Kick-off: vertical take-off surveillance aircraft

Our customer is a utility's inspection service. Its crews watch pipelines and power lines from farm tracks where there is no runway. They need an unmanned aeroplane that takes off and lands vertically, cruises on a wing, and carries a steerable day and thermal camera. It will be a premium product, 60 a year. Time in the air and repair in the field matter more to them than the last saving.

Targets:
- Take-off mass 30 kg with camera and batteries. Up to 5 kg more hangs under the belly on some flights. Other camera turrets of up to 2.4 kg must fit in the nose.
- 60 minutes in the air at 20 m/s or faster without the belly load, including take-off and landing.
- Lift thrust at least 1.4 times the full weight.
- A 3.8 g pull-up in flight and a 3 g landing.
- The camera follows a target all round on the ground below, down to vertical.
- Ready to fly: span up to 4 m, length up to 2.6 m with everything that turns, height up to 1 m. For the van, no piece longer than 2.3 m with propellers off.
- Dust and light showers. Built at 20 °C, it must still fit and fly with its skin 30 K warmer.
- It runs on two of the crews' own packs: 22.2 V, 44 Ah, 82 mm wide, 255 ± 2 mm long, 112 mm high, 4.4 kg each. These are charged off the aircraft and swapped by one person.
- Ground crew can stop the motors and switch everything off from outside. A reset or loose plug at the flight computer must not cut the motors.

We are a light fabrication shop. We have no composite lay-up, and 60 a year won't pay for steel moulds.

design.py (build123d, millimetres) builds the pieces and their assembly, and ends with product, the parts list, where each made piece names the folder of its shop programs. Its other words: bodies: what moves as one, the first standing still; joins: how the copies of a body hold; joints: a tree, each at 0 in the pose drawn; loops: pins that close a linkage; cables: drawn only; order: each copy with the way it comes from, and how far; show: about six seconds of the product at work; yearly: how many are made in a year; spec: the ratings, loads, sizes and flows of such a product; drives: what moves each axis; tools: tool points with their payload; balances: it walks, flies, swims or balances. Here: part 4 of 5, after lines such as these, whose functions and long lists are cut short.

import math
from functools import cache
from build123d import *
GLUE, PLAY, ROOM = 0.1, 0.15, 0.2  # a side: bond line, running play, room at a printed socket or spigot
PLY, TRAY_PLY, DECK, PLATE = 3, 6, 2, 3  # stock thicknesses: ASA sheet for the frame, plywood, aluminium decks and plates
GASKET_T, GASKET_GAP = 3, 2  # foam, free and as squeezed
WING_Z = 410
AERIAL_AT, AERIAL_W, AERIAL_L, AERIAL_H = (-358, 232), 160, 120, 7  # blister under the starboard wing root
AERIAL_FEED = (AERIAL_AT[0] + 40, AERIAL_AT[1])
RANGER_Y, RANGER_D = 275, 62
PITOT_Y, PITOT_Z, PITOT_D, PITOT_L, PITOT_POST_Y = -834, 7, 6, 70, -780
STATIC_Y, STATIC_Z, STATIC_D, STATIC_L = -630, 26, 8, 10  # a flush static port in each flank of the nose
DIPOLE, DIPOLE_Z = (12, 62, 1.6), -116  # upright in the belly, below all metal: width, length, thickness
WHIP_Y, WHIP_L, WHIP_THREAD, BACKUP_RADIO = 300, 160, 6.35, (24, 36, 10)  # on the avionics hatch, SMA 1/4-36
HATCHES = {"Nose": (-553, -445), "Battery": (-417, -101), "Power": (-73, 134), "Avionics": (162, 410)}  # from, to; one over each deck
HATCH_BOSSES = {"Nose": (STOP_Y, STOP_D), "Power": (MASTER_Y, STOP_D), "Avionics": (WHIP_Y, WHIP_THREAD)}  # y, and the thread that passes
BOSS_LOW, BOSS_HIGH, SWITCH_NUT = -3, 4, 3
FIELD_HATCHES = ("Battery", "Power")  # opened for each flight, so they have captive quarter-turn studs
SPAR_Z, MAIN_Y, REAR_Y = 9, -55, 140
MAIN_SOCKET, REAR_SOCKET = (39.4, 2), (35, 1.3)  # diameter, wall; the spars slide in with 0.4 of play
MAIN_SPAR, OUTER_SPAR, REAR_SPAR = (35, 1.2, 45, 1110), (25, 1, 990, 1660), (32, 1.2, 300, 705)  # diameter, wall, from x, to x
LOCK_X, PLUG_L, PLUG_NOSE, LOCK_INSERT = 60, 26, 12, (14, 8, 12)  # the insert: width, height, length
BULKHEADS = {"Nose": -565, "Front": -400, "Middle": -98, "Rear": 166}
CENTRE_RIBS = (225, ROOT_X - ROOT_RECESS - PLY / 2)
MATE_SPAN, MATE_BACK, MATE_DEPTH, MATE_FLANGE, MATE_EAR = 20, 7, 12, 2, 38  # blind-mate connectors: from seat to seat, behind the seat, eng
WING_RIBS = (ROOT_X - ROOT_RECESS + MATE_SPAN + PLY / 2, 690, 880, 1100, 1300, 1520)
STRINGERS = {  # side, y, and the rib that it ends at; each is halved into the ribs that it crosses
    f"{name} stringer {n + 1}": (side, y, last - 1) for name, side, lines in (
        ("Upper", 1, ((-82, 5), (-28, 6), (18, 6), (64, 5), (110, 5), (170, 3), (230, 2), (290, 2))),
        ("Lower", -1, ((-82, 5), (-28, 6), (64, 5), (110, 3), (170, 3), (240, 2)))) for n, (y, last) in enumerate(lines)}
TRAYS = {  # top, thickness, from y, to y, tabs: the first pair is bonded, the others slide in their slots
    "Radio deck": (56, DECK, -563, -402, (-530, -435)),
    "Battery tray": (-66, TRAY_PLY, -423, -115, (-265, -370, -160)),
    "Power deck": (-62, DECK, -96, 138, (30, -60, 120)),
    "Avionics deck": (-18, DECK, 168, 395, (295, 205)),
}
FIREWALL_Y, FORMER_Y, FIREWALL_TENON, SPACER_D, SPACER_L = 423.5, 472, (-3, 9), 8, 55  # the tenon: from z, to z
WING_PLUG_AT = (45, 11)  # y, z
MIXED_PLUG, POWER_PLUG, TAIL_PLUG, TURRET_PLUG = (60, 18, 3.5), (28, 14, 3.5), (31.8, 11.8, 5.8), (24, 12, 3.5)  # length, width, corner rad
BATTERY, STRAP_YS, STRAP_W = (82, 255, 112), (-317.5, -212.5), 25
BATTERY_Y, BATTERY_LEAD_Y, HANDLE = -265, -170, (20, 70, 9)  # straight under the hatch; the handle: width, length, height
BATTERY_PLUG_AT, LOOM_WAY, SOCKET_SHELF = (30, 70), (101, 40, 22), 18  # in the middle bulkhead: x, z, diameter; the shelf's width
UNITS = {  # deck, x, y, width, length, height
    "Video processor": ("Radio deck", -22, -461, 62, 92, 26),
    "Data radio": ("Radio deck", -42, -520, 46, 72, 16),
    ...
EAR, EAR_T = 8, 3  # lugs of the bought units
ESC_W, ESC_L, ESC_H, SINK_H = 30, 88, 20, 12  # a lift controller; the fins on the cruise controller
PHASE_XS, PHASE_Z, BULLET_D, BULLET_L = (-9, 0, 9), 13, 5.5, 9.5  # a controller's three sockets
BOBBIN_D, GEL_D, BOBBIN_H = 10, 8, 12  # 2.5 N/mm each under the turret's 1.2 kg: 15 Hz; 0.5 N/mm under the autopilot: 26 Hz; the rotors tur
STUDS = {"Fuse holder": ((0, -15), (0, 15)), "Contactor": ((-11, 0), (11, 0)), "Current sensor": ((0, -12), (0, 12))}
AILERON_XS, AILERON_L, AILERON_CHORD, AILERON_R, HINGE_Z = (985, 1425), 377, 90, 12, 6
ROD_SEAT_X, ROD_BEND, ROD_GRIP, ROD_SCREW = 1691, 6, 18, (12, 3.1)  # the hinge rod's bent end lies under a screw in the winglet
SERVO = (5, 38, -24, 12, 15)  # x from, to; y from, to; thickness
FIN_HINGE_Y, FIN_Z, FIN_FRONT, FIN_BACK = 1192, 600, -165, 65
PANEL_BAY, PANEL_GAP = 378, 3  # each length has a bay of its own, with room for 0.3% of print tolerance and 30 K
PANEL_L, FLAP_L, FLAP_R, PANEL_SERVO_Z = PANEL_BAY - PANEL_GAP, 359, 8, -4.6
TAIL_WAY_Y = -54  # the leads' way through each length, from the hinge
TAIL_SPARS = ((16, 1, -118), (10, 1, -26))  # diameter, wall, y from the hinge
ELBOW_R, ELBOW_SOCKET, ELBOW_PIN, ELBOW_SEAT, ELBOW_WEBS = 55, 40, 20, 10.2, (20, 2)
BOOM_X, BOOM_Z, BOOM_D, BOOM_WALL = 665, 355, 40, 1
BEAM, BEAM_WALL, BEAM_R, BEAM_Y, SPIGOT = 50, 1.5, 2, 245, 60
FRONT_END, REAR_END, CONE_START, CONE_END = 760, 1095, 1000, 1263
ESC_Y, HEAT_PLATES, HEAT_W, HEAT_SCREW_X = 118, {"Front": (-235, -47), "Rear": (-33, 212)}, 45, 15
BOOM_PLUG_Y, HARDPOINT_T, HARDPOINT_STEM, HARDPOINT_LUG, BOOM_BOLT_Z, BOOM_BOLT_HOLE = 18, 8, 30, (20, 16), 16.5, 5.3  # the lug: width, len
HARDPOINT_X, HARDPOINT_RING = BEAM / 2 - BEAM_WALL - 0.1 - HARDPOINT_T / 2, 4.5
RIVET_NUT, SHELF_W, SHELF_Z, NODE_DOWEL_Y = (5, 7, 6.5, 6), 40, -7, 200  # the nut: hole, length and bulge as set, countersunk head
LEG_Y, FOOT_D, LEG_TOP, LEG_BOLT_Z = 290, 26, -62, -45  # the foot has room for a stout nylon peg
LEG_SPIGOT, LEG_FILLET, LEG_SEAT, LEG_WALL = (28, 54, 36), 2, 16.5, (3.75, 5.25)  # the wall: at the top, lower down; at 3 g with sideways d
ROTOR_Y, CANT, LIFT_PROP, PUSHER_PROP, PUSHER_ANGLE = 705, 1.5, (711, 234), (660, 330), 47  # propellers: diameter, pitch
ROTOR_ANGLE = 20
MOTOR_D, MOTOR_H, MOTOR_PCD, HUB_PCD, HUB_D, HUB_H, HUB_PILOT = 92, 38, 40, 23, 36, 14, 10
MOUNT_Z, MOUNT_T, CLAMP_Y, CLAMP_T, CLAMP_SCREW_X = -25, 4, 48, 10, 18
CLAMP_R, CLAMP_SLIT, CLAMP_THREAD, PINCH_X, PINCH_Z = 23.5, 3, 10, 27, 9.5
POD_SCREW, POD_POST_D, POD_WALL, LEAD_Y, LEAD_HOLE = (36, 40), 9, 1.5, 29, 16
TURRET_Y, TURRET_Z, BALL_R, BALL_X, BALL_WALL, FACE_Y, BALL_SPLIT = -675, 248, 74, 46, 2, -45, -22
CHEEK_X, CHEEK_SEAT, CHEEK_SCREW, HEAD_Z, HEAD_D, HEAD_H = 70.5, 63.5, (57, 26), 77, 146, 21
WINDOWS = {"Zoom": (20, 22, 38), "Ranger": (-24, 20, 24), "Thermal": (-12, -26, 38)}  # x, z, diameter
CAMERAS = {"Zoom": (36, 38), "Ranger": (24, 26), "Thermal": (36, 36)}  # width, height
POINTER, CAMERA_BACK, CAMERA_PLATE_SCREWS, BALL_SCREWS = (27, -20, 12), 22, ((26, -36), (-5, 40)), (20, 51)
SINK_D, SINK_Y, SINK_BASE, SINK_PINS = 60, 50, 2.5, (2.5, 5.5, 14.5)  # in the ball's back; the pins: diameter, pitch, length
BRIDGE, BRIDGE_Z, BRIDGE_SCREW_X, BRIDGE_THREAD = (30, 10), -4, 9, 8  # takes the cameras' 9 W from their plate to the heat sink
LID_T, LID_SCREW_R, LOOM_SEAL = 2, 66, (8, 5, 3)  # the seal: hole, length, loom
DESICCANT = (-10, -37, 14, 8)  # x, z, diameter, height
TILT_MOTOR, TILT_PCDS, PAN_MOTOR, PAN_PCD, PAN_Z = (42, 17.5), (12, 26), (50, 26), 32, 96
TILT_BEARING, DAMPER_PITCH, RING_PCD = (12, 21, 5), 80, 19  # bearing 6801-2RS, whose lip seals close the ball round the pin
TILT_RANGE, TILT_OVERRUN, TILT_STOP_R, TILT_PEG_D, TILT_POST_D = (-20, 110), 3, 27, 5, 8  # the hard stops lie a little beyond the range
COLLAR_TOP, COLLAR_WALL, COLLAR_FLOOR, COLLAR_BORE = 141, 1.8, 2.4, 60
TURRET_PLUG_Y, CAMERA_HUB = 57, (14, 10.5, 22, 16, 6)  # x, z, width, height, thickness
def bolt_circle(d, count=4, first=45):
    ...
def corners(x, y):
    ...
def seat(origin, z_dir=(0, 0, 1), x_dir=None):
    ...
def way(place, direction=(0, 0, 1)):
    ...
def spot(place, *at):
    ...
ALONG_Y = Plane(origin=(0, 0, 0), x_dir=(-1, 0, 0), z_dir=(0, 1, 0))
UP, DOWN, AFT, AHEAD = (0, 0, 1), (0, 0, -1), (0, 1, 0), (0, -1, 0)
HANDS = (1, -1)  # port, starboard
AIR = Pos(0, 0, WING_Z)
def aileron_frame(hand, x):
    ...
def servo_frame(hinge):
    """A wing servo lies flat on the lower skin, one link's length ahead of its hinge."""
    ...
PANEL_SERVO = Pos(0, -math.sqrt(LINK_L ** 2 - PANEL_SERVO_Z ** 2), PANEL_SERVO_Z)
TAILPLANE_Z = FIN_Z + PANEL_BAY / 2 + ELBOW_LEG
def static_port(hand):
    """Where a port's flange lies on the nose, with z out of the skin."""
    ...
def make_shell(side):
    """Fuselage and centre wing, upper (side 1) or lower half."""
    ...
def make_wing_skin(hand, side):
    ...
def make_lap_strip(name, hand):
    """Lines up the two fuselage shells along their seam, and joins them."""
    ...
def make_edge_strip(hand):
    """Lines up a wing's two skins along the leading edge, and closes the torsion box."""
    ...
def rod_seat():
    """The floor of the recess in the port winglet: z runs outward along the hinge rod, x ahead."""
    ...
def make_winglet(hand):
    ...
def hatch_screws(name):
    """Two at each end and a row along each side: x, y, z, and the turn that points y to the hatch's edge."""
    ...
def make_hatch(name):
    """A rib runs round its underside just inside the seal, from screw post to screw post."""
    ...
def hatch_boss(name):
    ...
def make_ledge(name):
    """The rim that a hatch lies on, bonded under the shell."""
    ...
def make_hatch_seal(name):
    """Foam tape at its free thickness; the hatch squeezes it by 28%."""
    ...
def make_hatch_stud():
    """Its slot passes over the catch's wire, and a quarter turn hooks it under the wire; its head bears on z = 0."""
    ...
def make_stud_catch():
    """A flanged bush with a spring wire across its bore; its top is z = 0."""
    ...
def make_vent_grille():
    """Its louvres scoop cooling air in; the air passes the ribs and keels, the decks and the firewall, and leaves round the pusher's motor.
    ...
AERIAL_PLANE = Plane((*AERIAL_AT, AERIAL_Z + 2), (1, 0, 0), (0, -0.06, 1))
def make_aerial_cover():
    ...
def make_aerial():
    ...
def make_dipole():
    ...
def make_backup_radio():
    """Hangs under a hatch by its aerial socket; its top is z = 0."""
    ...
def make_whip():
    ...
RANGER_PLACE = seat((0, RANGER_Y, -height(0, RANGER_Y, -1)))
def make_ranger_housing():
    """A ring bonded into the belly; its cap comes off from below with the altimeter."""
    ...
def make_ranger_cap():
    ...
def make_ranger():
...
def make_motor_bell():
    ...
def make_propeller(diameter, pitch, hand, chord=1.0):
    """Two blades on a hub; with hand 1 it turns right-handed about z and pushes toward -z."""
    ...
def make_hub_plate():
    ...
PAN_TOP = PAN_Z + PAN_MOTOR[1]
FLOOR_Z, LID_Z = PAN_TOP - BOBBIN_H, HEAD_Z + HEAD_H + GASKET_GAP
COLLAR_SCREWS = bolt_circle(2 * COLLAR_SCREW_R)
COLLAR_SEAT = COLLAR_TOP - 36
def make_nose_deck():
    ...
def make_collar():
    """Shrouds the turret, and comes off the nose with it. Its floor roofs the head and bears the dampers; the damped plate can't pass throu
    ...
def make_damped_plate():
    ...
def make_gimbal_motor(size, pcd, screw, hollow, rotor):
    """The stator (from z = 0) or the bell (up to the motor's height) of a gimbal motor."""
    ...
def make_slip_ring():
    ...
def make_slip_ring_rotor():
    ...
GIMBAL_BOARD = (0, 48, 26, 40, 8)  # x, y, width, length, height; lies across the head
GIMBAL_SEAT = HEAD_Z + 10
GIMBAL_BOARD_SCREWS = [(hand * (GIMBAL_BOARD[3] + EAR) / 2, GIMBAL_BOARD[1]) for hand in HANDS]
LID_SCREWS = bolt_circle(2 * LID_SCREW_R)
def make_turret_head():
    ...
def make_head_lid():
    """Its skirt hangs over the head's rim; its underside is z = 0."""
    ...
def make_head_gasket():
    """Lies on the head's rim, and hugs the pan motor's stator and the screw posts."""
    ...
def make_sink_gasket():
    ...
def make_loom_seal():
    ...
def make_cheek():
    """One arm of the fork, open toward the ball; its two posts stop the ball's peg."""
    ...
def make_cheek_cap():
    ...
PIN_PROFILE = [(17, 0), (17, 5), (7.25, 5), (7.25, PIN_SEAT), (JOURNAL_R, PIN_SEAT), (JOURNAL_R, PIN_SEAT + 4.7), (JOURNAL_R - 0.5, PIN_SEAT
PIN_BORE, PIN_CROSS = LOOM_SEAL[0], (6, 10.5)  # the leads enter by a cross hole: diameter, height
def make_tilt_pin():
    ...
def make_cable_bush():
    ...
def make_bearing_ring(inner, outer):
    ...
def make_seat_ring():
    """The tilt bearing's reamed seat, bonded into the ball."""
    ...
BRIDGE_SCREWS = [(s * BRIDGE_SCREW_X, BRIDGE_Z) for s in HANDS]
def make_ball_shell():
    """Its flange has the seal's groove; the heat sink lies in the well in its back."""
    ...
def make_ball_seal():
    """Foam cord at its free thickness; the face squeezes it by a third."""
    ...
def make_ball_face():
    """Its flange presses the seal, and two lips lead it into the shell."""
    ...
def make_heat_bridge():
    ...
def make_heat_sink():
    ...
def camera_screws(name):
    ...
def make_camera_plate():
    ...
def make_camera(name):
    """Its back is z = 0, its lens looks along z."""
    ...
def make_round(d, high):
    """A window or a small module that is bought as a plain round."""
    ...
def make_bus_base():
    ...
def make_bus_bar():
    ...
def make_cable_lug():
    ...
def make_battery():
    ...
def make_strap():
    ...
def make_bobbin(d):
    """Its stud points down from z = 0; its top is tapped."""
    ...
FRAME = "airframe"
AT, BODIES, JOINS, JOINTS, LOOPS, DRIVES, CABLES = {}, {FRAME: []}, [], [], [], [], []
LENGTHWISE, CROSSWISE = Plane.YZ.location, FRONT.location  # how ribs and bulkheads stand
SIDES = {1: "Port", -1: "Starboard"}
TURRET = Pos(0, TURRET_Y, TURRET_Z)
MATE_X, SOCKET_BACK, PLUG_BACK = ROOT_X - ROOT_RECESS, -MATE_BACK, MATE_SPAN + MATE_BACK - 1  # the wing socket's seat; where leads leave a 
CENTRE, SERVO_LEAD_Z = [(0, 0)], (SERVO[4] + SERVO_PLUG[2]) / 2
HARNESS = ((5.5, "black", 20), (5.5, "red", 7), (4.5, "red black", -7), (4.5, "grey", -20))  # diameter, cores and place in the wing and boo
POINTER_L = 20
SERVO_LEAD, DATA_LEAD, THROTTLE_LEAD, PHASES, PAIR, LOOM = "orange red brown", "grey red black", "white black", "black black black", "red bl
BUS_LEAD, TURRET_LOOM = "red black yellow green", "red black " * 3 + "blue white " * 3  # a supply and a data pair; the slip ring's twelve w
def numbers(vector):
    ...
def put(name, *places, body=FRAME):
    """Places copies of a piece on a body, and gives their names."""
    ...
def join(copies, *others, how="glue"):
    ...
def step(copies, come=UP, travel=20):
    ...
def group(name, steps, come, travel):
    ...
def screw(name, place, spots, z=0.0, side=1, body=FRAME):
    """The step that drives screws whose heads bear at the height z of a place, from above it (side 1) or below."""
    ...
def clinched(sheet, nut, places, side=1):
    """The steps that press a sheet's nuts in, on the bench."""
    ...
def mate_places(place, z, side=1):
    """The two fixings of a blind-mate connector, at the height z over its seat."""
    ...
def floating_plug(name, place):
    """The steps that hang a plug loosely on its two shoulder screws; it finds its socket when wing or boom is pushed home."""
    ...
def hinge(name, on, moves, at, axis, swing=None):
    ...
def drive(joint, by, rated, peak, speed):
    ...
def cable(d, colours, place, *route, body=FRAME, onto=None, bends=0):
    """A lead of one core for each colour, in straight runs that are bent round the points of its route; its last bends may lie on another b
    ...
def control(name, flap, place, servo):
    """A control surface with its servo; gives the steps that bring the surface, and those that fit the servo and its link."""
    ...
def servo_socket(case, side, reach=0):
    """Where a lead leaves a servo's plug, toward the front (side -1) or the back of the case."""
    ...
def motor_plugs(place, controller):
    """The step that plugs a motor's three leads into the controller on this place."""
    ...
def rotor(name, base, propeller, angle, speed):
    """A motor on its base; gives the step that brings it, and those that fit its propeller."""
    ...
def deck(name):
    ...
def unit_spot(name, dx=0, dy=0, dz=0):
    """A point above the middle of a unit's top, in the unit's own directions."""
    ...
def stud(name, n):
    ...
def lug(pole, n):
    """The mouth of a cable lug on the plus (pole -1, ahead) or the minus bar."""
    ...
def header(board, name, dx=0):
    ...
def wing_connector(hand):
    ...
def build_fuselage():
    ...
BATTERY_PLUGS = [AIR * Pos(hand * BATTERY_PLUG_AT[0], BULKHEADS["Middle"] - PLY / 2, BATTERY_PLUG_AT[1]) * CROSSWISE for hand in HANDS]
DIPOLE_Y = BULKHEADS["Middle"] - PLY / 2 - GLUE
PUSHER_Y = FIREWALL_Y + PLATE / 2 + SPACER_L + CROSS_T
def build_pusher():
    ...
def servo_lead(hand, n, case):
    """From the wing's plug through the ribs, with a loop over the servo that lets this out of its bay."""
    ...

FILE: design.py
def build_wing(hand):
    """Built in a jig that holds both spars, pins the lock screw's hole upright and sets the first two ribs."""
    side, out, inward = SIDES[hand], (hand, 0, 0), (-hand, 0, 0)
    along = lambda x, y: AIR * seat((hand * x, y, SPAR_Z), out, UP)
    stand = lambda x, y=0, z=0: AIR * Pos(hand * x, y, z) * LENGTHWISE
    flipped = lambda v: Vector(hand * v.X, v.Y, v.Z)
    mirrored = lambda place: AIR * seat(flipped(place.position), flipped(way(place)) * hand, flipped(way(place, (1, 0, 0))))
    lower, upper = put(f"{side} lower skin", AIR), put(f"{side} upper skin", AIR)
    skins = join(lower, upper) + upper
    main, rear = put("Main spar", along(MAIN_SPAR[2], MAIN_Y)), put("Rear spar", along(REAR_SPAR[2], REAR_Y))
    bush = join(put("Spar bush", along(OUTER_SPAR[2], MAIN_Y)), main)
    outer = join(put("Outer spar", along(OUTER_SPAR[2], MAIN_Y)), bush)
    ribs = [join(put(f"Wing rib {n + 1}", stand(x)), skins) for n, x in enumerate(WING_RIBS)]
    points = [[join(put(name, stand(BOOM_X + s * HARDPOINT_X, y, SPAR_Z)), spar)[0] for name, y, spar in (("Main hardpoint", MAIN_Y, main), ("Rear hardpoint", REAR_Y, rear))] for s in (-1, 1)]
    join(ribs[1], main, rear, points[1])
    plug = join(put("Spar plug", along(MAIN_SPAR[2], MAIN_Y)), main)
    insert = put("Lock insert", along(LOCK_X, MAIN_Y))
    web = join(put("Rear web", mirrored(WEB_PLACE)), skins)
    knuckles = [join(put(f"Hinge rib {n + 1}", mirrored(place)), web, skins)[0] for n, place in enumerate(HINGE_RIBS)]
    bearers = [join(put(f"Servo rib {n + 1}", mirrored(place)), web, skins)[0] for n, place in enumerate(SERVO_RIBS)]
    steps = [
        step(main + rear), *group(f"{side} spar plug", [step(plug), step(insert, UP, 15)], inward, 40), step(join(put("Spar nose", along(REAR_SPAR[2], REAR_Y)), rear), inward, 40),
        *group(f"{side} first rib", clinched(ribs[0], "Panel nut", mate_places(wing_connector(hand), MATE_SPAN + PLY, -1), -1), out, 700),
        *(step(pair, out, 500) for pair in points), *(step(rib, out, 450) for rib in ribs[1:4]), step(bush, out, 130), step(outer, out, 130),
        *(step(rib, out, 400) for rib in ribs[4:]), *group(f"{side} web", [step(web), step(bearers, way(mirrored(SERVO_RIBS[0]), (-1, 0, 0)), 20)], way(mirrored(SERVO_RIBS[0]), (1, 0, 0)), 200),
        step(knuckles, way(mirrored(HINGE_RIBS[0]), (1, 0, 0)), 20), *floating_plug("Wing", wing_connector(hand))]
    shelf = join(put("Plug shelf", AIR * Pos(hand * BOOM_X, 0, SHELF_Z)), *points)
    nuts = clinched(shelf, "Shelf nut", mate_places(boom_connector(hand), MATE_SPAN + TRAY_PLY, -1), -1)
    steps += [*group(f"{side} plug shelf", nuts, DOWN, 40), *floating_plug("Boom", boom_connector(hand))]
    for skin, come in ((upper, 1), (lower, -1)):
        strips = [join(put(name, AIR * seat((0, y, 0), (0, -hand, 0), out)), skin, *ribs[:last + 1])[0] for name, (face, y, last) in STRINGERS.items() if face == come]
        steps.append(step(strips, (0, 0, come), 40))
    underside, surfaces, servos = [step(lower), step(join(put(f"{side} edge strip", AIR), skins), UP, 40)], [], []
    for n, (which, x) in enumerate(zip(("flap", "aileron"), AILERON_XS)):
        place = aileron_frame(hand, x)
        servo = servo_frame(place)
        surface, fitting = control(f"{side.lower()} {which}", "Aileron", AIR * place, servo)
        underside.append(step(join(put("Servo frame", AIR * place * servo * Pos(0, 0, -SERVO[4] / 2)), lower, bearers[2 * n:2 * n + 2]), UP, 30))
        surfaces, servos = surfaces + surface, servos + fitting
        servo_lead(hand, n, place * servo)
    rod = put("Aileron hinge rod", AIR * seat(*(flipped(v) for v in (ROD_START.position, way(ROD_START), way(ROD_START, (1, 0, 0))))))
    floor = rod_seat()
    head = AIR * seat(flipped(floor.from_local_coords((ROD_SCREW[0], -ROD_SCREW[1]))), flipped(floor.z_dir))
    steps += [step(join(put(f"{side} winglet", AIR), skins), out, 40), *group(f"{side} underside", underside, DOWN, 80), step(upper, UP, 220),
              *surfaces, step(rod, way(head), ROD_RUN + 20), screw("Rod screw", head, CENTRE), *servos]
    for d, colour, dy in HARNESS:
        y = BOOM_PLUG_Y + dy
        cable(d, colour, AIR, (hand * (MATE_X + PLUG_BACK), WING_PLUG_AT[0] + dy, WING_PLUG_AT[1]), (hand * 530, WING_PLUG_AT[0] + dy, WING_PLUG_AT[1]), (hand * 610, y, 15), (hand * BOOM_X, y, 15),
              (hand * BOOM_X, y, BOOM_Z + BEAM / 2 + PLUG_BACK - WING_Z))
    return group(f"{side} wing", steps, out, 450)


def boom_connector(hand):
    return seat((hand * BOOM_X, BOOM_PLUG_Y, BOOM_Z + BEAM / 2), UP, AFT)


def build_panel(name, place):
    """A length of fin or tailplane with its rudder or elevator."""
    panel = put("Tail shell", place)
    surface, fitting = control(name, "Tail flap", place, PANEL_SERVO)
    return panel, [step(panel), *surface, *fitting]


FIN_TOP, TAIL_SOCKET_Z = FIN_Z + PANEL_BAY / 2, FIN_Z + PANEL_L / 2


def tail_lead(hand, lane, panel, *route):
    """A servo's lead from the boom's socket, along the boom and up the fin; an elevator's is parted by the connector in the fin's top."""
    x, y, z = (12.5, -12.5, -12.5)[lane], -44 - 3 * lane, BOOM_Z + (2, 2, -2)[lane]
    boom = [(x / 2, BOOM_PLUG_Y + 3 * lane, BOOM_Z + BEAM / 2 + SOCKET_BACK), (x / 2, BOOM_PLUG_Y + 3 * lane, z), (x, 70, z), (x, REAR_END, z), (0, FIN_HINGE_Y + y, z)]
    boom, way_up = [(hand * BOOM_X + u, v, w) for u, v, w in boom], [(hand * u, FIN_HINGE_Y + y, w) for u, w in route]
    near = math.copysign(1, (panel.inverse() * Pos(way_up[-1])).position.X)
    slack = [spot(panel, *at) for at in (((60, y, 3), (-20, -42, 7), (-20, -62, 7)) if near > 0 else ((-24, y, 3), (56, -42, 7), (56, -62, 7)))]
    servo = [*slack, servo_socket(panel * PANEL_SERVO, 1, 12), servo_socket(panel * PANEL_SERVO, 1)]
    if lane:
        cable(2.5, SERVO_LEAD, Pos(), *boom, (hand * BOOM_X, FIN_HINGE_Y + y, TAIL_SOCKET_Z - 17))
        boom = [(hand * BOOM_X, FIN_HINGE_Y + y, TAIL_SOCKET_Z + 16)]
    cable(2.5, SERVO_LEAD, Pos(), *boom, *way_up, *servo)


def build_pod(hand, end, tube, place):
    """A lift motor in its pod, on the front (end -1) or rear boom tube; diagonal rotors turn the same way."""
    which = "Rear" if end > 0 else "Front"
    pod = place * Pos(0, end * ROTOR_Y, 0) * Rot(0, -hand * CANT, 0) * Rot(0, 0, 90 + 90 * end)
    base, name = pod * Pos(0, 0, MOUNT_Z - MOUNT_T) * Rot(0, 180, 0), f"{SIDES[hand]} {which} rotor".lower()
    motor, propeller = rotor(name, base, "Right-hand propeller" if hand * end > 0 else "Left-hand propeller", -ROTOR_ANGLE, 4800)
    mount = [step(put("Motor plate", base * Pos(0, 0, -MOUNT_T / 2))), motor, screw("Motor screw", base, bolt_circle(MOTOR_PCD), -MOUNT_T, -1)]
    outboard, half = pod * Rot(0, 0, 90 + 90 * hand * end), place * Rot(0, 0, 90 - 90 * end)
    clamps = join(put("Tube clamp", *(outboard * Pos(0, s * CLAMP_Y, 0) * CROSSWISE for s in HANDS)), tube, how="clamp")
    dowels = [join(put("Dowel", outboard * Pos(CLAMP_DOWEL_X, s * CLAMP_Y, MOUNT_Z + 0.1)), [clamp], how="press")[0] for s, clamp in zip(HANDS, clamps)]
    y, z = ROTOR_Y - LEAD_Y, PHASE_Z - BEAM / 2
    grommet = join(put("Grommet", half * Pos(0, y, -BOOM_D / 2)), tube, how="press")
    for x, (dx, dy) in zip(PHASE_XS, ((-2.1, -1.2), (0, 2.4), (2.1, -1.2))):
        cable(4, "black", half, (x, ESC_Y + ESC_L / 2 + BULLET_L, z), (x, 215, z), (dx, 600, dy), (dx, y + dy, dy), (dx, y + dy, MOUNT_Z - MOUNT_T))
    for d, colour, x, dy, z in ((4, "red", 5, 14, -12), (4, "black", -5, 14, -12), (2, THROTTLE_LEAD, 0, 24, -8)):
        y = BOOM_PLUG_Y + end * dy
        cable(d, colour, place, (x, y, BEAM / 2 + SOCKET_BACK), (x, y, z), (1.6 * x, end * (ESC_Y - ESC_L / 2), z))
    return [
        step(clamps, (0, end, 0), 460), step(dowels, way(base), 15), step(grommet, DOWN, 15), *group(f"{name} motor", mount, way(base), 30), screw("Clamp screw", base, corners(CLAMP_SCREW_X, CLAMP_Y)),
        screw("Pinch screw", outboard, [(PINCH_X, s * CLAMP_Y) for s in HANDS], PINCH_Z), step(put(f"{which} pod bowl", pod), way(base), 90),
        step(put(f"{which} pod lid", pod), way(pod), 70), screw("Pod screw", pod, corners(*POD_SCREW), MOUNT_Z + 5)], propeller


def build_boom(hand):
    place, side = Pos(hand * BOOM_X, 0, BOOM_Z), SIDES[hand]
    beam, tubes, nodes, propellers = put("Beam", place), {}, {}, []
    connector = boom_connector(hand)
    steps = [step(beam), step(join(put("Rivet nut", *mate_places(connector, 0, -1)), beam, how="stake"), UP, 15),
             step(put("Boom socket", connector), UP, 30), screw("Socket screw", connector, MATE_SCREWS, MATE_FLANGE)]
    for end, which in ((-1, "Front"), (1, "Rear")):
        half, outward = place * Rot(0, 0, 90 - 90 * end), (0, end, 0)
        nodes[end] = join(put("Leg node", half), beam)
        tubes[end] = join(put(f"{which} boom tube", half * seat((0, TUBE_START, 0), AFT, DOWN)), nodes[end])
        bed = half * Pos(0, ESC_Y, -BEAM / 2)
        controller = put("Lift controller", bed)
        plate = [step(put(f"{which} heat plate", place * Pos(0, 0, -(BEAM + PLATE) / 2))), step(controller),
                 screw("Controller screw", place, esc_screws(which), EAR_T - BEAM / 2), motor_plugs(bed, controller)]
        dowel = join(put("Dowel", half * Pos(0, NODE_DOWEL_Y, BEAM_WALL + ROOM + GLUE - BEAM / 2)), nodes[end], tubes[end])
        leg, bolt = put("Leg", half), half * Pos(0, LEG_Y, LEG_BOLT_Z) * LENGTHWISE
        steps += [
            step(join(put("Rivet nut", *(place * Pos(*at, -BEAM / 2) for at in heat_screws(which))), beam, how="stake"), DOWN, 15),
            *group(f"{side} {which} controller", plate, DOWN, 30), screw("Heat plate screw", place, heat_screws(which), -BEAM / 2 - PLATE, -1),
            *group(f"{side} {which} tube", [step(nodes[end]), step(tubes[end], outward, 170), step(dowel, DOWN, 15)], outward, 70), step(leg, DOWN, 45),
            step(put("Leg nut", bolt * Pos(0, 0, -LEG_SEAT) * Rot(180, 0, 0)), -way(bolt), 20), screw("Leg screw", bolt, [(0, 0)], LEG_SEAT),
            step(join(put("Foot", half * Pos(0, FOOT_Y, FOOT_D / 2 - BOOM_Z)), leg, how="press"), DOWN, 20)]
        pod, propeller = build_pod(hand, end, tubes[end], place)
        steps, propellers = steps + pod, propellers + propeller
    steps += [step(join(put(f"{which} pylon", place), beam), UP, 60) for which in ("Front", "Rear")]
    cone = join(put("Tail cone", place), tubes[1])
    spars = [join(put(name, place * Pos(0, FIN_HINGE_Y + y, foot)), cone) for name, (_, _, y), foot in zip(("Fin spar", "Fin stay"), TAIL_SPARS, FIN_SPAR_FEET)]
    fin = seat((hand * BOOM_X, FIN_HINGE_Y, FIN_Z), (hand, 0, 0), (0, 0, -hand))
    panel, fitting = build_panel(f"{side.lower()} rudder", fin)
    join(panel, *spars)
    tail_lead(hand, 0, fin, (BOOM_X, FIN_Z - 80))
    top = seat((hand * BOOM_X, FIN_HINGE_Y + TAIL_WAY_Y, TAIL_SOCKET_Z), UP, AFT)
    socket = join(put("Tail socket", top), panel)
    steps += [step(cone, AFT, 110), step(sum(spars, []), UP, 90), *group(f"{side} fin", fitting, UP, PANEL_L + 50),
              step(put("Tail hinge rod", place * Pos(0, FIN_HINGE_Y, FIN_FOOT)), UP, PANEL_L + 10), step(socket, UP, 30),
              step(join(put("Tail plug", top), socket, how="press"), UP, 20)]  # plugged in by hand
    bolts = [screw("Boom bolt", place * LENGTHWISE, BOOM_BOLTS, s * BEAM / 2, s) for s in HANDS]
    return [*group(f"{side} boom", steps, DOWN, 80), *bolts], propellers


def elbow_screw(place):
    """A screw and nut through an elbow and the spar in it."""
    return [step(put("Elbow nut", place * Pos(0, 0, -ELBOW_SEAT) * Rot(180, 0, 0)), -way(place), 15), screw("Elbow screw", place, [(0, 0)], ELBOW_SEAT)]


def build_tailplane():
    middle, spar_y = Pos(0, FIN_HINGE_Y, TAILPLANE_Z), TAIL_SPARS[0][2]
    spars = [put(name, middle * seat((-TAIL_SPAR_L / 2, y, 0), (1, 0, 0), UP)) for name, (_, _, y) in zip(("Tailplane spar", "Tailplane stay"), TAIL_SPARS)]
    steps, locks = [step(sum(spars, []))], []
    for n, name in ((0, "centre elevator"), (1, "port elevator"), (-1, "starboard elevator")):
        place, hand = middle * Pos(n * PANEL_BAY, 0, 0), n or 1
        panel, fitting = build_panel(name, place)
        join(panel, *spars)
        tail_lead(hand, 2 - abs(n), place, (BOOM_X, TAILPLANE_Z - 32), (BOOM_X - 32, TAILPLANE_Z), (abs(n) * PANEL_BAY + 90, TAILPLANE_Z))
        steps += group(f"{name} panel", fitting, (hand, 0, 0), TAIL_SPAR_L - abs(n) * 700)
    steps.append(step(put("Elevator hinge rod", middle * seat((-TUBES["Elevator hinge rod"][2] / 2, 0, 0), (1, 0, 0))), (1, 0, 0), TAIL_SPAR_L))
    for hand in HANDS:
        elbow = put("Elbow", middle * Pos(hand * (BOOM_X - ELBOW_R), 0, -ELBOW_R) * Rot(0, 45 * hand, 0))
        steps += [step(elbow, (hand, 0, 0), 50), *elbow_screw(middle * Pos(hand * (1.5 * PANEL_BAY + ELBOW_PIN), spar_y, 0))]
        locks += elbow_screw(seat((hand * BOOM_X, FIN_HINGE_Y + spar_y, FIN_TOP + ELBOW_PIN), (hand, 0, 0), UP))
    return group("tailplane", steps, UP, 60) + locks


def build_turret():
    ahead = lambda y, x=0, z=0: TURRET * Pos(x, y, z) * CROSSWISE
    behind = lambda y, x=0, z=0: TURRET * Pos(x, y, z) * ALONG_Y.location
    axle = lambda hand, x=CHEEK_SEAT: TURRET * seat((hand * x, 0, 0), (-hand, 0, 0), UP)
    pan, floor, plate_top = TURRET * Pos(0, 0, PAN_Z), HEAD_Z + 3, PAN_TOP + PLATE
    shell, face, head = put("Ball shell", TURRET, body="ball"), put("Ball face", TURRET, body="ball"), put("Turret head", TURRET, body="fork")
    tilt_motor = put("Tilt stator", axle(1), body="fork") + put("Tilt bell", axle(1), body="ball")
    pan_motor = put("Pan bell", pan) + put("Pan stator", pan, body="fork")
    pin = put("Tilt pin", axle(-1), body="fork")
    bush = join(put("Cable bush", TURRET * Pos(PIN_CROSS[1] - CHEEK_SEAT, 0, PIN_BORE / 2 + 0.2), body="fork"), pin, how="press")
    pin_seal = join(put("Loom seal", axle(-1, CHEEK_SEAT - PIN_PROFILE[-1][1] + LOOM_SEAL[1]), body="fork"), pin, how="press")
    bearing_seat = join(put("Seat ring", axle(-1, BALL_X - TILT_BEARING[2] / 2), body="ball"), shell)
    rings = join(put("Bearing inner ring", axle(-1, BALL_X), body="fork"), pin, how="press") + join(put("Bearing outer ring", axle(-1, BALL_X), body="ball"), bearing_seat)
    plate = put("Camera plate", ahead(CAMERA_BACK + DECK / 2), body="ball")
    cameras = [step(plate), step(put("Heat bridge", behind(CAMERA_BACK + DECK, 0, BRIDGE_Z), body="ball"), AFT, 20), screw("Bridge screw", ahead(CAMERA_BACK), BRIDGE_SCREWS, body="ball")]
    cameras.append(step([put(f"{name} camera", ahead(CAMERA_BACK, x, z), body="ball")[0] for name, (x, z, _) in WINDOWS.items()], AHEAD, 20))
    cameras.append(screw("Camera screw", ahead(CAMERA_BACK), [at for name in CAMERAS for at in camera_screws(name)], -DECK, -1, "ball"))
    for name, (x, z, *_) in (("Camera hub", CAMERA_HUB), ("Desiccant", DESICCANT)):
        cameras.append(step(join(put(name, behind(CAMERA_BACK + DECK + GLUE, x, z), body="ball"), plate), AFT, 20))
    glass = [put(f"{name} window", ahead(FACE_Y + 2.5 - GLUE, x, z), body="ball")[0] for name, (x, z, _) in WINDOWS.items()]
    glass += put("Laser pointer", ahead(FACE_Y + POINTER_L, *POINTER[:2]), body="ball")
    steps = [
        step(shell), step(tilt_motor, (1, 0, 0), 20), screw("Tilt rotor screw", axle(1, BALL_X - 1.5 * BALL_WALL), bolt_circle(TILT_PCDS[0]), body="ball"),
        step(bearing_seat, (-1, 0, 0), 15), step(rings, (-1, 0, 0), 15), step(pin, (-1, 0, 0), 15), step(bush, UP, 15), step(pin_seal, (1, 0, 0), 10), *group("cameras", cameras, AHEAD, 70),
        screw("Camera plate screw", ahead(CAMERA_BACK), CAMERA_PLATE_SCREWS, body="ball"),
        step(put("Sink gasket", behind(SINK_Y - GASKET_GAP + GASKET_T / 2), body="ball"), AFT, 30), step(put("Heat sink", behind(SINK_Y), body="ball"), AFT, 30),
        screw("Bridge screw", behind(SINK_Y + SINK_BASE), BRIDGE_SCREWS, body="ball"), step(put("Ball seal", TURRET, body="ball"), AHEAD, 30),
        *group("ball face", [step(face), step(join(glass, face), AHEAD, 25)], AHEAD, 30),
        screw("Ball screw", ahead(BALL_SPLIT - 5), corners(*BALL_SCREWS), body="ball")]
    for hand in HANDS:
        cheek = put("Cheek", TURRET * Rot(0, 0, 90 - 90 * hand), body="fork")
        steps += [step(cheek, (hand, 0, 0), 30), screw("Cheek screw", axle(hand), bolt_circle(TILT_PCDS[1]), -3, -1, "fork"),
                  step(put("Cheek cap", axle(hand, CHEEK_X), body="fork"), (hand, 0, 0), 10), screw("Cap screw", axle(hand, CHEEK_X), [(0, 0)], 0, -1, "fork")]
    head_seals = join(put("Loom seal", *(TURRET * Pos(hand * CHEEK_SCREW[0], 0, HEAD_Z) for hand in HANDS), body="fork"), head, how="press")
    upper = [
        step(head), step(head_seals, UP, 25), step(put("Gimbal board", TURRET * Pos(*GIMBAL_BOARD[:2], GIMBAL_SEAT) * Rot(0, 0, 90), body="fork"), UP, 30),
        screw("Gimbal board screw", TURRET, GIMBAL_BOARD_SCREWS, GIMBAL_SEAT + EAR_T, body="fork"),
        step(pan_motor, UP, 20), screw("Pan stator screw", pan, bolt_circle(PAN_PCD), -4, -1, "fork")]
    top, dampers = TURRET * Pos(0, 0, plate_top), corners(DAMPER_PITCH / 2, DAMPER_PITCH / 2)
    collar, flange = put("Collar", TURRET), TURRET * Pos(0, TURRET_PLUG_Y, COLLAR_TOP)
    socket = join(put("Turret socket", flange), collar)
    slip_ring = put("Slip ring", top) + join(put("Slip ring rotor", top, body="fork"), head)  # a dab of soft silicone turns its rotor with the head
    mount = [step(put("Damped plate", top * Pos(0, 0, -PLATE / 2))), step(put("Bobbin", *(TURRET * Pos(*at, PAN_TOP) * Rot(180, 0, 0) for at in dampers)), DOWN, 10),
             step(collar, DOWN, 40), screw("Damper screw", TURRET, dampers, FLOOR_Z - COLLAR_FLOOR, -1)]
    steps += [
        *group("turret head", upper, UP, 20), screw("Head screw", TURRET, corners(*CHEEK_SCREW), floor, body="fork"),
        step(put("Head gasket", TURRET * Pos(0, 0, HEAD_Z + HEAD_H + GASKET_T / 2), body="fork"), UP, 30), step(put("Head lid", TURRET * Pos(0, 0, LID_Z), body="fork"), UP, 35),
        screw("Lid screw", TURRET, LID_SCREWS, LID_Z + LID_T, body="fork"), *group("turret mount", mount, UP, 90), screw("Pan rotor screw", top, bolt_circle(PAN_PCD)),
        step(slip_ring, UP, 45), screw("Slip ring screw", top, bolt_circle(RING_PCD, 2, 0), 2),
        step(socket, UP, 25), step(join(put("Turret plug", flange), socket, how="press"), UP, 20)]  # plugged in by hand
    hinge("pan", FRAME, "fork", TURRET.position, UP)
    hinge("tilt", "fork", "ball", TURRET.position, (1, 0, 0), list(TILT_RANGE))
    drive("pan", pan_motor, 0.2, 0.35, 120)
    drive("tilt", tilt_motor, 0.12, 0.2, 120)
    board_y, lead_z, shaft_x = GIMBAL_BOARD[1] - GIMBAL_BOARD[2] / 2, GIMBAL_SEAT + 5, PIN_CROSS[1] - CHEEK_SEAT
    cable(3, TURRET_LOOM, TURRET, (0, 0, plate_top + 2), (0, 0, COLLAR_TOP - 3), (0, 30, COLLAR_TOP - 8), (0, TURRET_PLUG_Y - TURRET_PLUG[1] / 2, COLLAR_TOP - 10))
    cable(3, TURRET_LOOM, TURRET, (0, 0, PAN_Z - 4), (0, 0, floor + 3), (0, 20, floor + 3), (0, board_y, GIMBAL_SEAT + 2), body="fork")
    for colour, s in ((PHASES, -1), (BUS_LEAD, 1)):  # the pan motor's windings, and its encoder
        cable(2, colour, TURRET, (3 * s, board_y, lead_z), (3 * s, PAN_MOTOR[0] / 2 - 1, PAN_Z), body="fork")
    to_cheek = lambda hand: [(hand * 15, board_y, lead_z), (hand * 30, 18, lead_z), (hand * CHEEK_SCREW[0], 0, lead_z), (hand * CHEEK_SCREW[0], 0, 55)]
    cable(3, f"{PHASES} {BUS_LEAD}", TURRET, *to_cheek(1), (60.5, 0, TILT_MOTOR[0] / 2), body="fork")
    hub_x, hub_z, hub_w, hub_h, _ = CAMERA_HUB
    hub_y, left, low = CAMERA_BACK + DECK + 4, hub_x - hub_w / 2, hub_z - hub_h / 2
    cable(3, TURRET_LOOM, TURRET, *to_cheek(-1), (shaft_x, 0, 30), (shaft_x, 0, 0), (-10, 0, 0), (-22, 17, 0), (-22, hub_y + 5, 0), (-10, hub_y + 2, 8), (left, hub_y, 8),
          body="fork", onto="ball", bends=4)
    for route in (((21, hub_y, low), (21, hub_y, -12), (21, 6, -12), (21, 6, 3)),
                  ((18, hub_y, low), (18, hub_y, -12), (18, 12, -13), (6, 6, -20)),
                  ((24, hub_y, low), (24, hub_y, -12), (24, 12, -13), (27, -6, -20), (27, FACE_Y + POINTER_L, -20)),
                  ((left, hub_y, 13), (-14, hub_y + 5, 13), (-30, hub_y + 6, 0), (-30, 10, 0), (-30, 10, 7))):
        cable(2, BUS_LEAD, TURRET, *route, body="ball")
    return [*group("turret", steps, DOWN, 120), screw("Collar screw", TURRET, COLLAR_SCREWS, COLLAR_SEAT, -1)]


def close_hatch(name):
    """A hatch with what is fitted in it, and its studs or screws."""
    lid = [step(put(f"{name} hatch", AIR))]
    if name in HATCH_BOSSES:
        on_boss = lambda z: AIR * hatch_boss(name) * Pos(0, 0, z)
        first, come, second, z = {"Nose": ("Stop switch", 1, "Switch nut", BOSS_LOW - SWITCH_NUT), "Power": ("Master switch", -1, "Switch nut", BOSS_HIGH),
                                  "Avionics": ("Backup radio", -1, "Whip", BOSS_HIGH)}[name]
        lid += [step(put(first, on_boss(BOSS_HIGH if come > 0 else BOSS_LOW)), (0, 0, come), 40), step(put(second, on_boss(z)), (0, 0, -come), 30)]
    steps, heads = group(f"{name.lower()} hatch", lid, UP, 50), [(x, y, z + 4) for x, y, z, _ in hatch_screws(name)]
    if name not in FIELD_HATCHES:
        return steps + [screw("Hatch screw", AIR, [(x, y)], z) for x, y, z in heads]
    return steps + [step(put("Hatch stud", AIR * Pos(*at)), UP, 30) | {"turn": {"at": numbers(spot(AIR, *at)), "axis": UP, "angle": 90}} for at in heads]


def load_and_close():
    """Each pack is let straight down by its handle, between the pad and the rear stop; then straps, plugs and hatches."""
    tray = deck("Battery tray")
    packs = put("Battery", *(tray * Pos(hand * STRAP_X / 2, BATTERY_Y) for hand in HANDS))
    straps = join(put("Strap", *(tray * Pos(0, y) for y in STRAP_YS)), packs, ["Battery tray-1"], how="tie")  # drawn tight and closed by hook and loop
    plugs = put("Battery plug", *BATTERY_PLUGS)
    for n, plug in enumerate(plugs):
        join([plug], [f"Battery socket-{n + 1}"], how="press")  # plugged in by hand
    steps = [step(packs, UP, 240), {"put": straps, "in_place": "threaded"}, {"put": plugs, "path": [[0, -45, 0], [0, 0, 120]]}]
    return steps + [closing for name in HATCHES for closing in close_hatch(name)]


def over(d, colour, start, end, z, *between):
    """A lead in the fuselage that rises from one terminal to the height z and comes down on another."""
    cable(d, colour, AIR, start, (*start[:2], z), *((*at, z) for at in between), (*end[:2], z), end)


def wire_drives():
    plug_x, plug_z = BATTERY_PLUG_AT
    front, back = BULKHEADS["Middle"] - PLY / 2 - 16, BULKHEADS["Middle"] - PLY / 2 + 17
    for x, colour in ((-plug_x - 7, "red"), (7 - plug_x, "black"), (plug_x - 7, "red"), (plug_x + 7, "black")):
        cable(7, colour, AIR, (x, BATTERY_LEAD_Y, TRAYS["Battery tray"][0] + BATTERY[2]), (x, BATTERY_LEAD_Y, plug_z), (x, front, plug_z))
    cable(7, "red", AIR, (7 - plug_x, back, plug_z), (7 - plug_x, -55, plug_z), (plug_x - 7, -55, plug_z), (plug_x - 7, back, plug_z))
    for x, colour, end in ((-plug_x - 7, "red", stud("Fuse holder", 0)), (plug_x + 7, "black", stud("Current sensor", 0))):
        cable(7, colour, AIR, (x, back, plug_z), (x, -42, plug_z), (*end[:2], plug_z), end)
    over(7, "red", stud("Fuse holder", 1), stud("Contactor", 0), 20)
    over(7, "red", stud("Contactor", 1), lug(-1, 3), 20)
    over(7, "black", stud("Current sensor", 1), lug(1, 3), 28)
    socket_x, (socket_y, socket_z) = MATE_X + SOCKET_BACK, WING_PLUG_AT
    for hand, n in ((1, 4), (-1, 0)):
        (d, minus, dy_minus), (_, plus, dy_plus), *light = HARNESS
        for pole, colour, y, dy in ((-1, plus, 66, dy_plus), (1, minus, 92, dy_minus)):
            cable(d, colour, AIR, lug(pole, n), (*lug(pole, n)[:2], socket_z), (hand * 110, y, socket_z),
                  (hand * 330, socket_y + dy, socket_z), (hand * socket_x, socket_y + dy, socket_z))
        for (d, colour, dy), name, z in zip(light, (f"{SIDES[hand]} servos", SIDES[hand]), (44, 50)):
            start = header("Signal board", name)
            cable(d, colour, AIR, start, (*start[:2], z), (hand * 72, 100, z), (hand * 78, socket_y + dy + 20, z - 6), (hand * 100, socket_y + dy, socket_z + 10),
                  (hand * 200, socket_y + dy, socket_z), (hand * socket_x, socket_y + dy, socket_z))
    for pole, colour in ((-1, "red"), (1, "black")):
        over(5.5, colour, lug(pole, 2), unit_spot("Cruise controller", 9 * pole, 5 - ESC_L / 2), 58 + 3 * pole)
    for dx in PHASE_XS:
        x, y, z = unit_spot("Cruise controller", dx, ESC_L / 2 + BULLET_L, PHASE_Z - ESC_H)
        cable(4, "black", AIR, (x, y, z), (x, y + 9, z), (16 + dx, FIREWALL_Y, 6), (dx / 2, FORMER_Y - 10, 0), (dx / 2, PUSHER_Y, 0))


def under_hatch(name, depth, dx=0, dy=0):
    """A terminal on what hangs in a hatch."""
    return tuple(spot(hatch_boss(name), dx, dy, -depth))


def wire_supplies():
    for start, dy in ((unit_spot("Fuse holder", 5, STUDS["Fuse holder"][0][1], 3), -4), (unit_spot("Avionics fuse", 0, -8), 4)):  # with a loop that lets the hatch lie beside
        end = under_hatch("Power", 20 - BOSS_LOW, 0, dy)
        cable(4, "red", AIR, start, (*start[:2], 46 + dy), (-10, -14 + 2 * dy, 46 + dy), (30 - dy, 4, 50), (*end[:2], 52), end)
    over(3, "red", unit_spot("Avionics fuse", 0, 18), header("Power board", "Bus", -2.5), 38)
    over(3, "black", lug(1, 1), header("Power board", "Bus", 2.5), 35)
    for n, name in enumerate(("Regulator A", "Regulator B")):
        unit, s = f"Servo regulator-{n + 1}", 2 * n - 1
        over(2.5, "red", unit_spot("Avionics fuse", 5 * s, -20), unit_spot(unit, -10, 18), -27 + 5 * n, *[(-10, -18)] * n)
        over(2.5, "black", unit_spot("Current sensor", 7 * s, STUDS["Current sensor"][1][1], 3), unit_spot(unit, 0, 18), -28 + 5 * n, (55 + 18 * s, -12))
        x, y, z = unit_spot(unit, 10 * s, 20)
        end = header("Signal board", name)
        cable(4.5, PAIR, AIR, (x, y, z), (x, y, -26), (x, y + 22, -12), (18 + 5 * s, 40, 36), (end[0], 150, 36), (*end[:2], 36), end)
    for start, s in ((unit_spot("Avionics fuse", 0, 6), -1), (unit_spot("Contactor", 0, -15), 1)):
        x, z, end = 2 * s - LOOM_WAY[0], LOOM_WAY[1] + 3, under_hatch("Nose", 28 - BOSS_HIGH, 0, 3 * s)
        cable(2.5, "yellow", AIR, start, (*start[:2], z - 8), (x, -30, z), (x, -300, z), (x + 6, -400, z + 30), (x + 22, -425, z + 46), (-30, -470 + 2 * s, 88), (*end[:2], 86), end)
    over(2.5, "black", unit_spot("Contactor", 8, 14), unit_spot("Current sensor", -7, STUDS["Current sensor"][1][1] + 4, 3), 2)  # from the contact that holds it in
    over(3, "yellow yellow", header("Power board", "Coil"), unit_spot("Contactor", 0, 15), 44)
    over(4, LOOM, header("Power board", "Rails"), header("Signal board", "Rails"), 22)

def wire_signals():
    over(5, LOOM, header("Signal board", "Autopilot"), unit_spot("Autopilot", 0, -24), 36)
    over(3, DATA_LEAD, header("Signal board", "Sensor"), unit_spot("Current sensor", 11), 41)
    over(2.5, THROTTLE_LEAD + " green", header("Signal board", "Cruise"), unit_spot("Cruise controller", 16, 5 - ESC_L / 2), 16)
    start, end = header("Signal board", "Ranger"), spot(RANGER_PLACE, 0, 0, 15)
    cable(3, BUS_LEAD, AIR, start, (*start[:2], 16), (14, 300, 16), (14, 300, -36), (0, RANGER_Y, -50), end)
    plug_y, plug_z, high = TURRET_Y + TURRET_PLUG_Y, TURRET_Z + COLLAR_TOP + 16 - WING_Z, TRAYS["Radio deck"][0] + 42
    to_turret = lambda x: [(x, -548, 84), (x, -590, 72), (x + 30, -660, 50), (x, plug_y, 36), (x, plug_y, plug_z)]
    nose = [(LOOM, header("Signal board", "Nose", 3 * (1 - n)), [(*end[:2], high - 4 * n), end])
            for n, end in enumerate(unit_spot(name, 0, -14) for name in ("Video processor", "Data radio", "Satellite receiver"))]
    for (colour, start, ahead), (dx, dz) in zip([*nose, (PAIR, header("Power board", "Turret"), [(40, -470, 96), *to_turret(5)])], corners(2.5, 2.5)):
        x, z = LOOM_WAY[0] + dx, LOOM_WAY[1] + dz
        cable(4, colour, AIR, start, (*start[:2], z - 6 + 12 * (colour == PAIR)), (x, 160, z), (x, -300, z), (x - 6, -400, z + 30), (x - 22, -425, z + 46), *ahead)
    start = unit_spot("Video processor", -20, 0)
    cable(4, LOOM, AIR, start, (*start[:2], high), *to_turret(-5))
    over(4.5, "blue", unit_spot("Video processor", -12, 30), unit_spot("Data radio", 8, 10), high)  # the network lead that takes the video to the radio
    receiver = unit_spot("Satellite receiver", -14, 14)
    cable(4, "white", AIR, (0, PITOT_Y + PITOT_L, PITOT_Z), (0, -740, PITOT_Z), (-20, -640, 66), (receiver[0], -570, 82), (*receiver[:2], 92), receiver)
    _, x, y, width, length, _ = UNITS["Satellite receiver"]
    for port, route in zip(map(static_port, HANDS), (((x, -590, 66), (x, y - width / 2, 66)), ((-44, -590, 67), (-44, -554, 67), (-4, -554, 67), (6, -538, 68), (x - length / 2, -538, 68)))):
        cable(3, "white", AIR, spot(port, 0, 0, -STATIC_L), spot(port, 0, 0, -STATIC_L - 16), *route)
    over(3, BUS_LEAD, unit_spot("Autopilot", 8, 10), under_hatch("Avionics", BACKUP_RADIO[2] - BOSS_LOW, 0, 10), 30)
    start, end = unit_spot("Data radio", -10, 30), (0, DIPOLE_Y - DIPOLE[2], DIPOLE_Z)
    cable(3, "black", AIR, start, (*start[:2], 90), (-84, -480, 84), (-96, -400, 60), (-98, -318, 30), (-98, -318, -96), (-30, -220, DIPOLE_Z), (0, -160, DIPOLE_Z), end)
    start, feed = unit_spot("Data radio", 0, 26), AERIAL_PLANE.offset(2.9).from_local_coords((AERIAL_FEED[0] - AERIAL_AT[0], 0))
    cable(3, "black", AIR, start, (*start[:2], 86), (-78, -480, 80), (-100, -400, 66), (-100, -360, 40), (-142, -310, 10), (-142, -98, 0), (-142, -66, -18), (-142, 90, -18),
          (-200, 100, -8), (feed.X, 104, -8), (feed.X, 122, -11), (feed.X, 160, -11), (feed.X, feed.Y - 25, 2), (feed.X, feed.Y, 2), feed)


ORDER = build_fuselage()
CRUISE_MOTOR, PUSHER = build_pusher()
ORDER += CRUISE_MOTOR + build_turret() + build_wing(1) + build_wing(-1)
ORDER.append(screw("Lock screw", AIR, [(hand * LOCK_X, MAIN_Y) for hand in HANDS], SPAR_Z + MAIN_SOCKET[0] / 2))
BOOMS = [build_boom(hand) for hand in HANDS]
ORDER += BOOMS[0][0] + BOOMS[1][0] + build_tailplane() + PUSHER + BOOMS[0][1] + BOOMS[1][1] + load_and_close()
wire_drives()
wire_supplies()
wire_signals()


def copies(name, piece):
    return [place * piece for place in AT[name]]


if __name__ == "__main__":
    assembly = Compound(children=[
        *copies("Upper shell", make_shell(1)),  # Upper shell
        *copies("Lower shell", make_shell(-1)),  # Lower shell
        *copies("Port upper skin", make_wing_skin(1, 1)),  # Port upper skin
        *copies("Port lower skin", make_wing_skin(1, -1)),  # Port lower skin
        *copies("Starboard upper skin", make_wing_skin(-1, 1)),  # Starboard upper skin
        *copies("Starboard lower skin", make_wing_skin(-1, -1)),  # Starboard lower skin
        *copies("Port winglet", make_winglet(1)),  # Port winglet
        *copies("Starboard winglet", make_winglet(-1)),  # Starboard winglet
        *copies("Port edge strip", make_edge_strip(1)),  # Port edge strip
        *copies("Starboard edge strip", make_edge_strip(-1)),  # Starboard edge strip
        *copies("Port nose strip", make_lap_strip("nose", 1)),  # Port nose strip
        *copies("Port chine strip", make_lap_strip("chine", 1)),  # Port chine strip
        *copies("Port root strip", make_lap_strip("root", 1)),  # Port root strip
        *copies("Starboard nose strip", make_lap_strip("nose", -1)),  # Starboard nose strip
        *copies("Starboard chine strip", make_lap_strip("chine", -1)),  # Starboard chine strip
        *copies("Starboard root strip", make_lap_strip("root", -1)),  # Starboard root strip
        *copies("Battery hatch", make_hatch("Battery")),  # Battery hatch
        *copies("Battery ledge", make_ledge("Battery")),  # Battery ledge
        *copies("Battery seal", make_hatch_seal("Battery")),  # Battery seal
        *copies("Avionics hatch", make_hatch("Avionics")),  # Avionics hatch
        *copies("Avionics ledge", make_ledge("Avionics")),  # Avionics ledge
        *copies("Avionics seal", make_hatch_seal("Avionics")),  # Avionics seal
        *copies("Nose hatch", make_hatch("Nose")),  # Nose hatch
        *copies("Nose ledge", make_ledge("Nose")),  # Nose ledge
        *copies("Nose seal", make_hatch_seal("Nose")),  # Nose seal
        *copies("Power hatch", make_hatch("Power")),  # Power hatch
        *copies("Power ledge", make_ledge("Power")),  # Power ledge
        *copies("Power seal", make_hatch_seal("Power")),  # Power seal
        *copies("Hatch stud", make_hatch_stud()),  # Hatch stud
        *copies("Stud catch", make_stud_catch()),  # Stud catch
        *copies("Vent grille", make_vent_grille()),  # Vent grille
        *copies("Aerial cover", make_aerial_cover()),  # Aerial cover
        *copies("Aerial", make_aerial()),  # Aerial
        *copies("Dipole", make_dipole()),  # Dipole
        *copies("Backup radio", make_backup_radio()),  # Backup radio
        *copies("Whip", make_whip()),  # Whip
        *copies("Ranger housing", make_ranger_housing()),  # Ranger housing
        *copies("Ranger cap", make_ranger_cap()),  # Ranger cap
        *copies("Ranger", make_ranger()),  # Ranger
        *copies("Pitot", make_pitot()),  # Pitot
        *copies("Pitot post", make_pitot_post()),  # Pitot post
        *copies("Static port", make_static_port()),  # Static port
        *copies("Cable bush", make_cable_bush()),  # Cable bush
        *copies("Stop switch", make_stop_switch()),  # Stop switch
        *copies("Master switch", make_master_switch()),  # Master switch
        *copies("Switch nut", make_switch_nut()),  # Switch nut
        *copies("Keel", make_keel()),  # Keel
        *copies("Nose bulkhead", make_bulkhead("Nose")),  # Nose bulkhead
        *copies("Front bulkhead", make_bulkhead("Front")),  # Front bulkhead
        *copies("Middle bulkhead", make_bulkhead("Middle")),  # Middle bulkhead
        *copies("Rear bulkhead", make_bulkhead("Rear")),  # Rear bulkhead
        *copies("Socket shelf", make_socket_shelf()),  # Socket shelf
        *copies("Payload lug", make_payload_lug()),  # Payload lug
        *copies("Radio deck", make_tray("Radio deck")),  # Radio deck
        *copies("Battery tray", make_tray("Battery tray")),  # Battery tray
        *copies("Power deck", make_tray("Power deck")),  # Power deck
        *copies("Avionics deck", make_tray("Avionics deck")),  # Avionics deck
        *copies("Nose deck", make_nose_deck()),  # Nose deck
        *copies("Firewall", make_firewall()),  # Firewall
        *copies("Tail former", make_tail_former()),  # Tail former
        *copies("Battery stop", make_pack_stop()),  # Battery stop
        *copies("Pack pad", make_pack_pad()),  # Pack pad
        *copies("Motor cross", make_motor_cross()),  # Motor cross
        *copies("Centre rib", make_rib(CENTRE_RIBS[0])),  # Centre rib
        *copies("Root rib", make_rib(CENTRE_RIBS[1])),  # Root rib
        *copies("Wing rib 1", make_rib(WING_RIBS[0])),  # Wing rib 1
        *copies("Wing rib 2", make_rib(WING_RIBS[1])),  # Wing rib 2
        *copies("Wing rib 3", make_rib(WING_RIBS[2])),  # Wing rib 3
        *copies("Wing rib 4", make_rib(WING_RIBS[3])),  # Wing rib 4
        *copies("Wing rib 5", make_rib(WING_RIBS[4])),  # Wing rib 5
        *copies("Wing rib 6", make_rib(WING_RIBS[5])),  # Wing rib 6
        *copies("Hinge rib 1", make_hinge_rib(0)),  # Hinge rib 1
        *copies("Hinge rib 2", make_hinge_rib(1)),  # Hinge rib 2
        *copies("Hinge rib 3", make_hinge_rib(2)),  # Hinge rib 3
        *copies("Hinge rib 4", make_hinge_rib(3)),  # Hinge rib 4
        *copies("Servo rib 1", make_servo_rib(0)),  # Servo rib 1
        *copies("Servo rib 2", make_servo_rib(1)),  # Servo rib 2
        *copies("Servo rib 3", make_servo_rib(2)),  # Servo rib 3
        *copies("Servo rib 4", make_servo_rib(3)),  # Servo rib 4
        *copies("Upper stringer 1", make_stringer("Upper stringer 1")),  # Upper stringer 1
        *copies("Upper stringer 2", make_stringer("Upper stringer 2")),  # Upper stringer 2
        *copies("Upper stringer 3", make_stringer("Upper stringer 3")),  # Upper stringer 3
        *copies("Upper stringer 4", make_stringer("Upper stringer 4")),  # Upper stringer 4
        *copies("Upper stringer 5", make_stringer("Upper stringer 5")),  # Upper stringer 5
        *copies("Upper stringer 6", make_stringer("Upper stringer 6")),  # Upper stringer 6
        *copies("Upper stringer 7", make_stringer("Upper stringer 7")),  # Upper stringer 7
        *copies("Upper stringer 8", make_stringer("Upper stringer 8")),  # Upper stringer 8
        *copies("Lower stringer 1", make_stringer("Lower stringer 1")),  # Lower stringer 1
        *copies("Lower stringer 2", make_stringer("Lower stringer 2")),  # Lower stringer 2
        *copies("Lower stringer 3", make_stringer("Lower stringer 3")),  # Lower stringer 3
        *copies("Lower stringer 4", make_stringer("Lower stringer 4")),  # Lower stringer 4
        *copies("Lower stringer 5", make_stringer("Lower stringer 5")),  # Lower stringer 5
        *copies("Lower stringer 6", make_stringer("Lower stringer 6")),  # Lower stringer 6
        *copies("Rear web", make_rear_web()),  # Rear web
        *copies("Main hardpoint", make_hardpoint(MAIN_SPAR[0])),  # Main hardpoint
        *copies("Rear hardpoint", make_hardpoint(REAR_SPAR[0])),  # Rear hardpoint
        *copies("Plug shelf", make_plug_shelf()),  # Plug shelf
        *copies("Main socket", make_tube("Main socket")),  # Main socket
        *copies("Rear socket", make_tube("Rear socket")),  # Rear socket
        *copies("Main spar", make_tube("Main spar")),  # Main spar
        *copies("Outer spar", make_tube("Outer spar")),  # Outer spar
        *copies("Rear spar", make_tube("Rear spar")),  # Rear spar
        *copies("Front boom tube", make_tube("Front boom tube")),  # Front boom tube
        *copies("Rear boom tube", make_tube("Rear boom tube")),  # Rear boom tube
        *copies("Fin spar", make_tube("Fin spar")),  # Fin spar
        *copies("Fin stay", make_tube("Fin stay")),  # Fin stay
        *copies("Tailplane spar", make_tube("Tailplane spar")),  # Tailplane spar
        *copies("Tailplane stay", make_tube("Tailplane stay")),  # Tailplane stay
        *copies("Aileron hinge rod", make_aileron_rod()),  # Aileron hinge rod
        *copies("Tail hinge rod", make_tube("Tail hinge rod")),  # Tail hinge rod
        *copies("Elevator hinge rod", make_tube("Elevator hinge rod")),  # Elevator hinge rod
        *copies("Spar plug", make_spar_plug()),  # Spar plug
        *copies("Spar nose", make_spar_nose(REAR_SPAR)),  # Spar nose
        *copies("Spar bush", make_spar_bush()),  # Spar bush
        *copies("Aileron", make_aileron()),  # Aileron
        *copies("Tail flap", make_tail_flap()),  # Tail flap
        *copies("Horn", make_horn()),  # Horn
        *copies("Link", make_link()),  # Link
        *copies("Pivot screw", make_pivot_screw()),  # Pivot screw
        *copies("Servo case", make_servo_case()),  # Servo case
        *copies("Servo arm", make_servo_arm()),  # Servo arm
        *copies("Servo plug", make_servo_plug()),  # Servo plug
        *copies("Servo frame", make_servo_frame()),  # Servo frame
        *copies("Elbow", make_elbow()),  # Elbow
        *copies("Tail cone", make_tail_cone()),  # Tail cone
        *copies("Beam", make_beam()),  # Beam
        *copies("Grommet", make_grommet()),  # Grommet
        *copies("Leg node", make_leg_node()),  # Leg node
        *copies("Leg", make_leg()),  # Leg
        *copies("Foot", make_foot()),  # Foot
        *copies("Motor plate", make_motor_plate()),  # Motor plate
        *copies("Motor stator", make_motor_stator()),  # Motor stator
        *copies("Motor bell", make_motor_bell()),  # Motor bell
        *copies("Hub plate", make_hub_plate()),  # Hub plate
        *copies("Collar", make_collar()),  # Collar
        *copies("Damped plate", make_damped_plate()),  # Damped plate
        *copies("Slip ring", make_slip_ring()),  # Slip ring
        *copies("Slip ring rotor", make_slip_ring_rotor()),  # Slip ring rotor
        *copies("Turret head", make_turret_head()),  # Turret head
        *copies("Head lid", make_head_lid()),  # Head lid
        *copies("Head gasket", make_head_gasket()),  # Head gasket
        *copies("Loom seal", make_loom_seal()),  # Loom seal
        *copies("Cheek", make_cheek()),  # Cheek
        *copies("Cheek cap", make_cheek_cap()),  # Cheek cap
        *copies("Tilt pin", make_tilt_pin()),  # Tilt pin
        *copies("Seat ring", make_seat_ring()),  # Seat ring
        *copies("Ball shell", make_ball_shell()),  # Ball shell
        *copies("Ball face", make_ball_face()),  # Ball face
        *copies("Ball seal", make_ball_seal()),  # Ball seal
        *copies("Heat bridge", make_heat_bridge()),  # Heat bridge
        *copies("Heat sink", make_heat_sink()),  # Heat sink
        *copies("Sink gasket", make_sink_gasket()),  # Sink gasket
        *copies("Desiccant", make_round(*DESICCANT[2:])),  # Desiccant
        *copies("Camera plate", make_camera_plate()),  # Camera plate
        *copies("Bus base", make_bus_base()),  # Bus base
        *copies("Bus bar", make_bus_bar()),  # Bus bar
        *copies("Cable lug", make_cable_lug()),  # Cable lug
        *copies("Battery", make_battery()),  # Battery
        *copies("Strap", make_strap()),  # Strap
        *copies("Bobbin", make_bobbin(BOBBIN_D)),  # Bobbin
        *copies("Gel bobbin", make_bobbin(GEL_D)),  # Gel bobbin
        *copies("Front heat plate", make_heat_plate("Front")),  # Front heat plate
        *copies("Front pylon", make_pylon("Front")),  # Front pylon
        *copies("Front pod lid", make_pod(1, False)),  # Front pod lid
        *copies("Front pod bowl", make_pod(-1, False)),  # Front pod bowl
        *copies("Rear heat plate", make_heat_plate("Rear")),  # Rear heat plate
        *copies("Rear pylon", make_pylon("Rear")),  # Rear pylon
        *copies("Rear pod lid", make_pod(1, True)),  # Rear pod lid
        *copies("Rear pod bowl", make_pod(-1, True)),  # Rear pod bowl
        *copies("Tube clamp", make_tube_clamp()),  # Tube clamp
        *copies("Tail shell", make_tail_shell()),  # Tail shell
        *copies("Wing servo cover", make_servo_cover()),  # Wing servo cover
        *copies("Tail servo cover", make_servo_cover()),  # Tail servo cover
        *copies("Right-hand propeller", make_propeller(*LIFT_PROP, 1)),  # Right-hand propeller
        *copies("Left-hand propeller", make_propeller(*LIFT_PROP, -1)),  # Left-hand propeller
        *copies("Pusher propeller", make_propeller(*PUSHER_PROP, 1)),  # Pusher propeller
        *copies("Pan stator", make_gimbal_motor(PAN_MOTOR, PAN_PCD, 3, 13, False)),  # Pan stator
        *copies("Pan bell", make_gimbal_motor(PAN_MOTOR, PAN_PCD, 3, 13, True)),  # Pan bell
        *copies("Tilt stator", make_gimbal_motor(TILT_MOTOR, TILT_PCDS[1], 3, 0, False)),  # Tilt stator
        *copies("Tilt bell", make_gimbal_motor(TILT_MOTOR, TILT_PCDS[0], 2, 0, True)),  # Tilt bell
        *copies("Bearing inner ring", make_bearing_ring(TILT_BEARING[0], 14.9)),  # Bearing inner ring
        *copies("Bearing outer ring", make_bearing_ring(15.3, TILT_BEARING[1])),  # Bearing outer ring
        *copies("Zoom camera", make_camera("Zoom")),  # Zoom camera
        *copies("Zoom window", make_round(WINDOWS["Zoom"][2], 2)),  # Zoom window
        *copies("Ranger camera", make_camera("Ranger")),  # Ranger camera
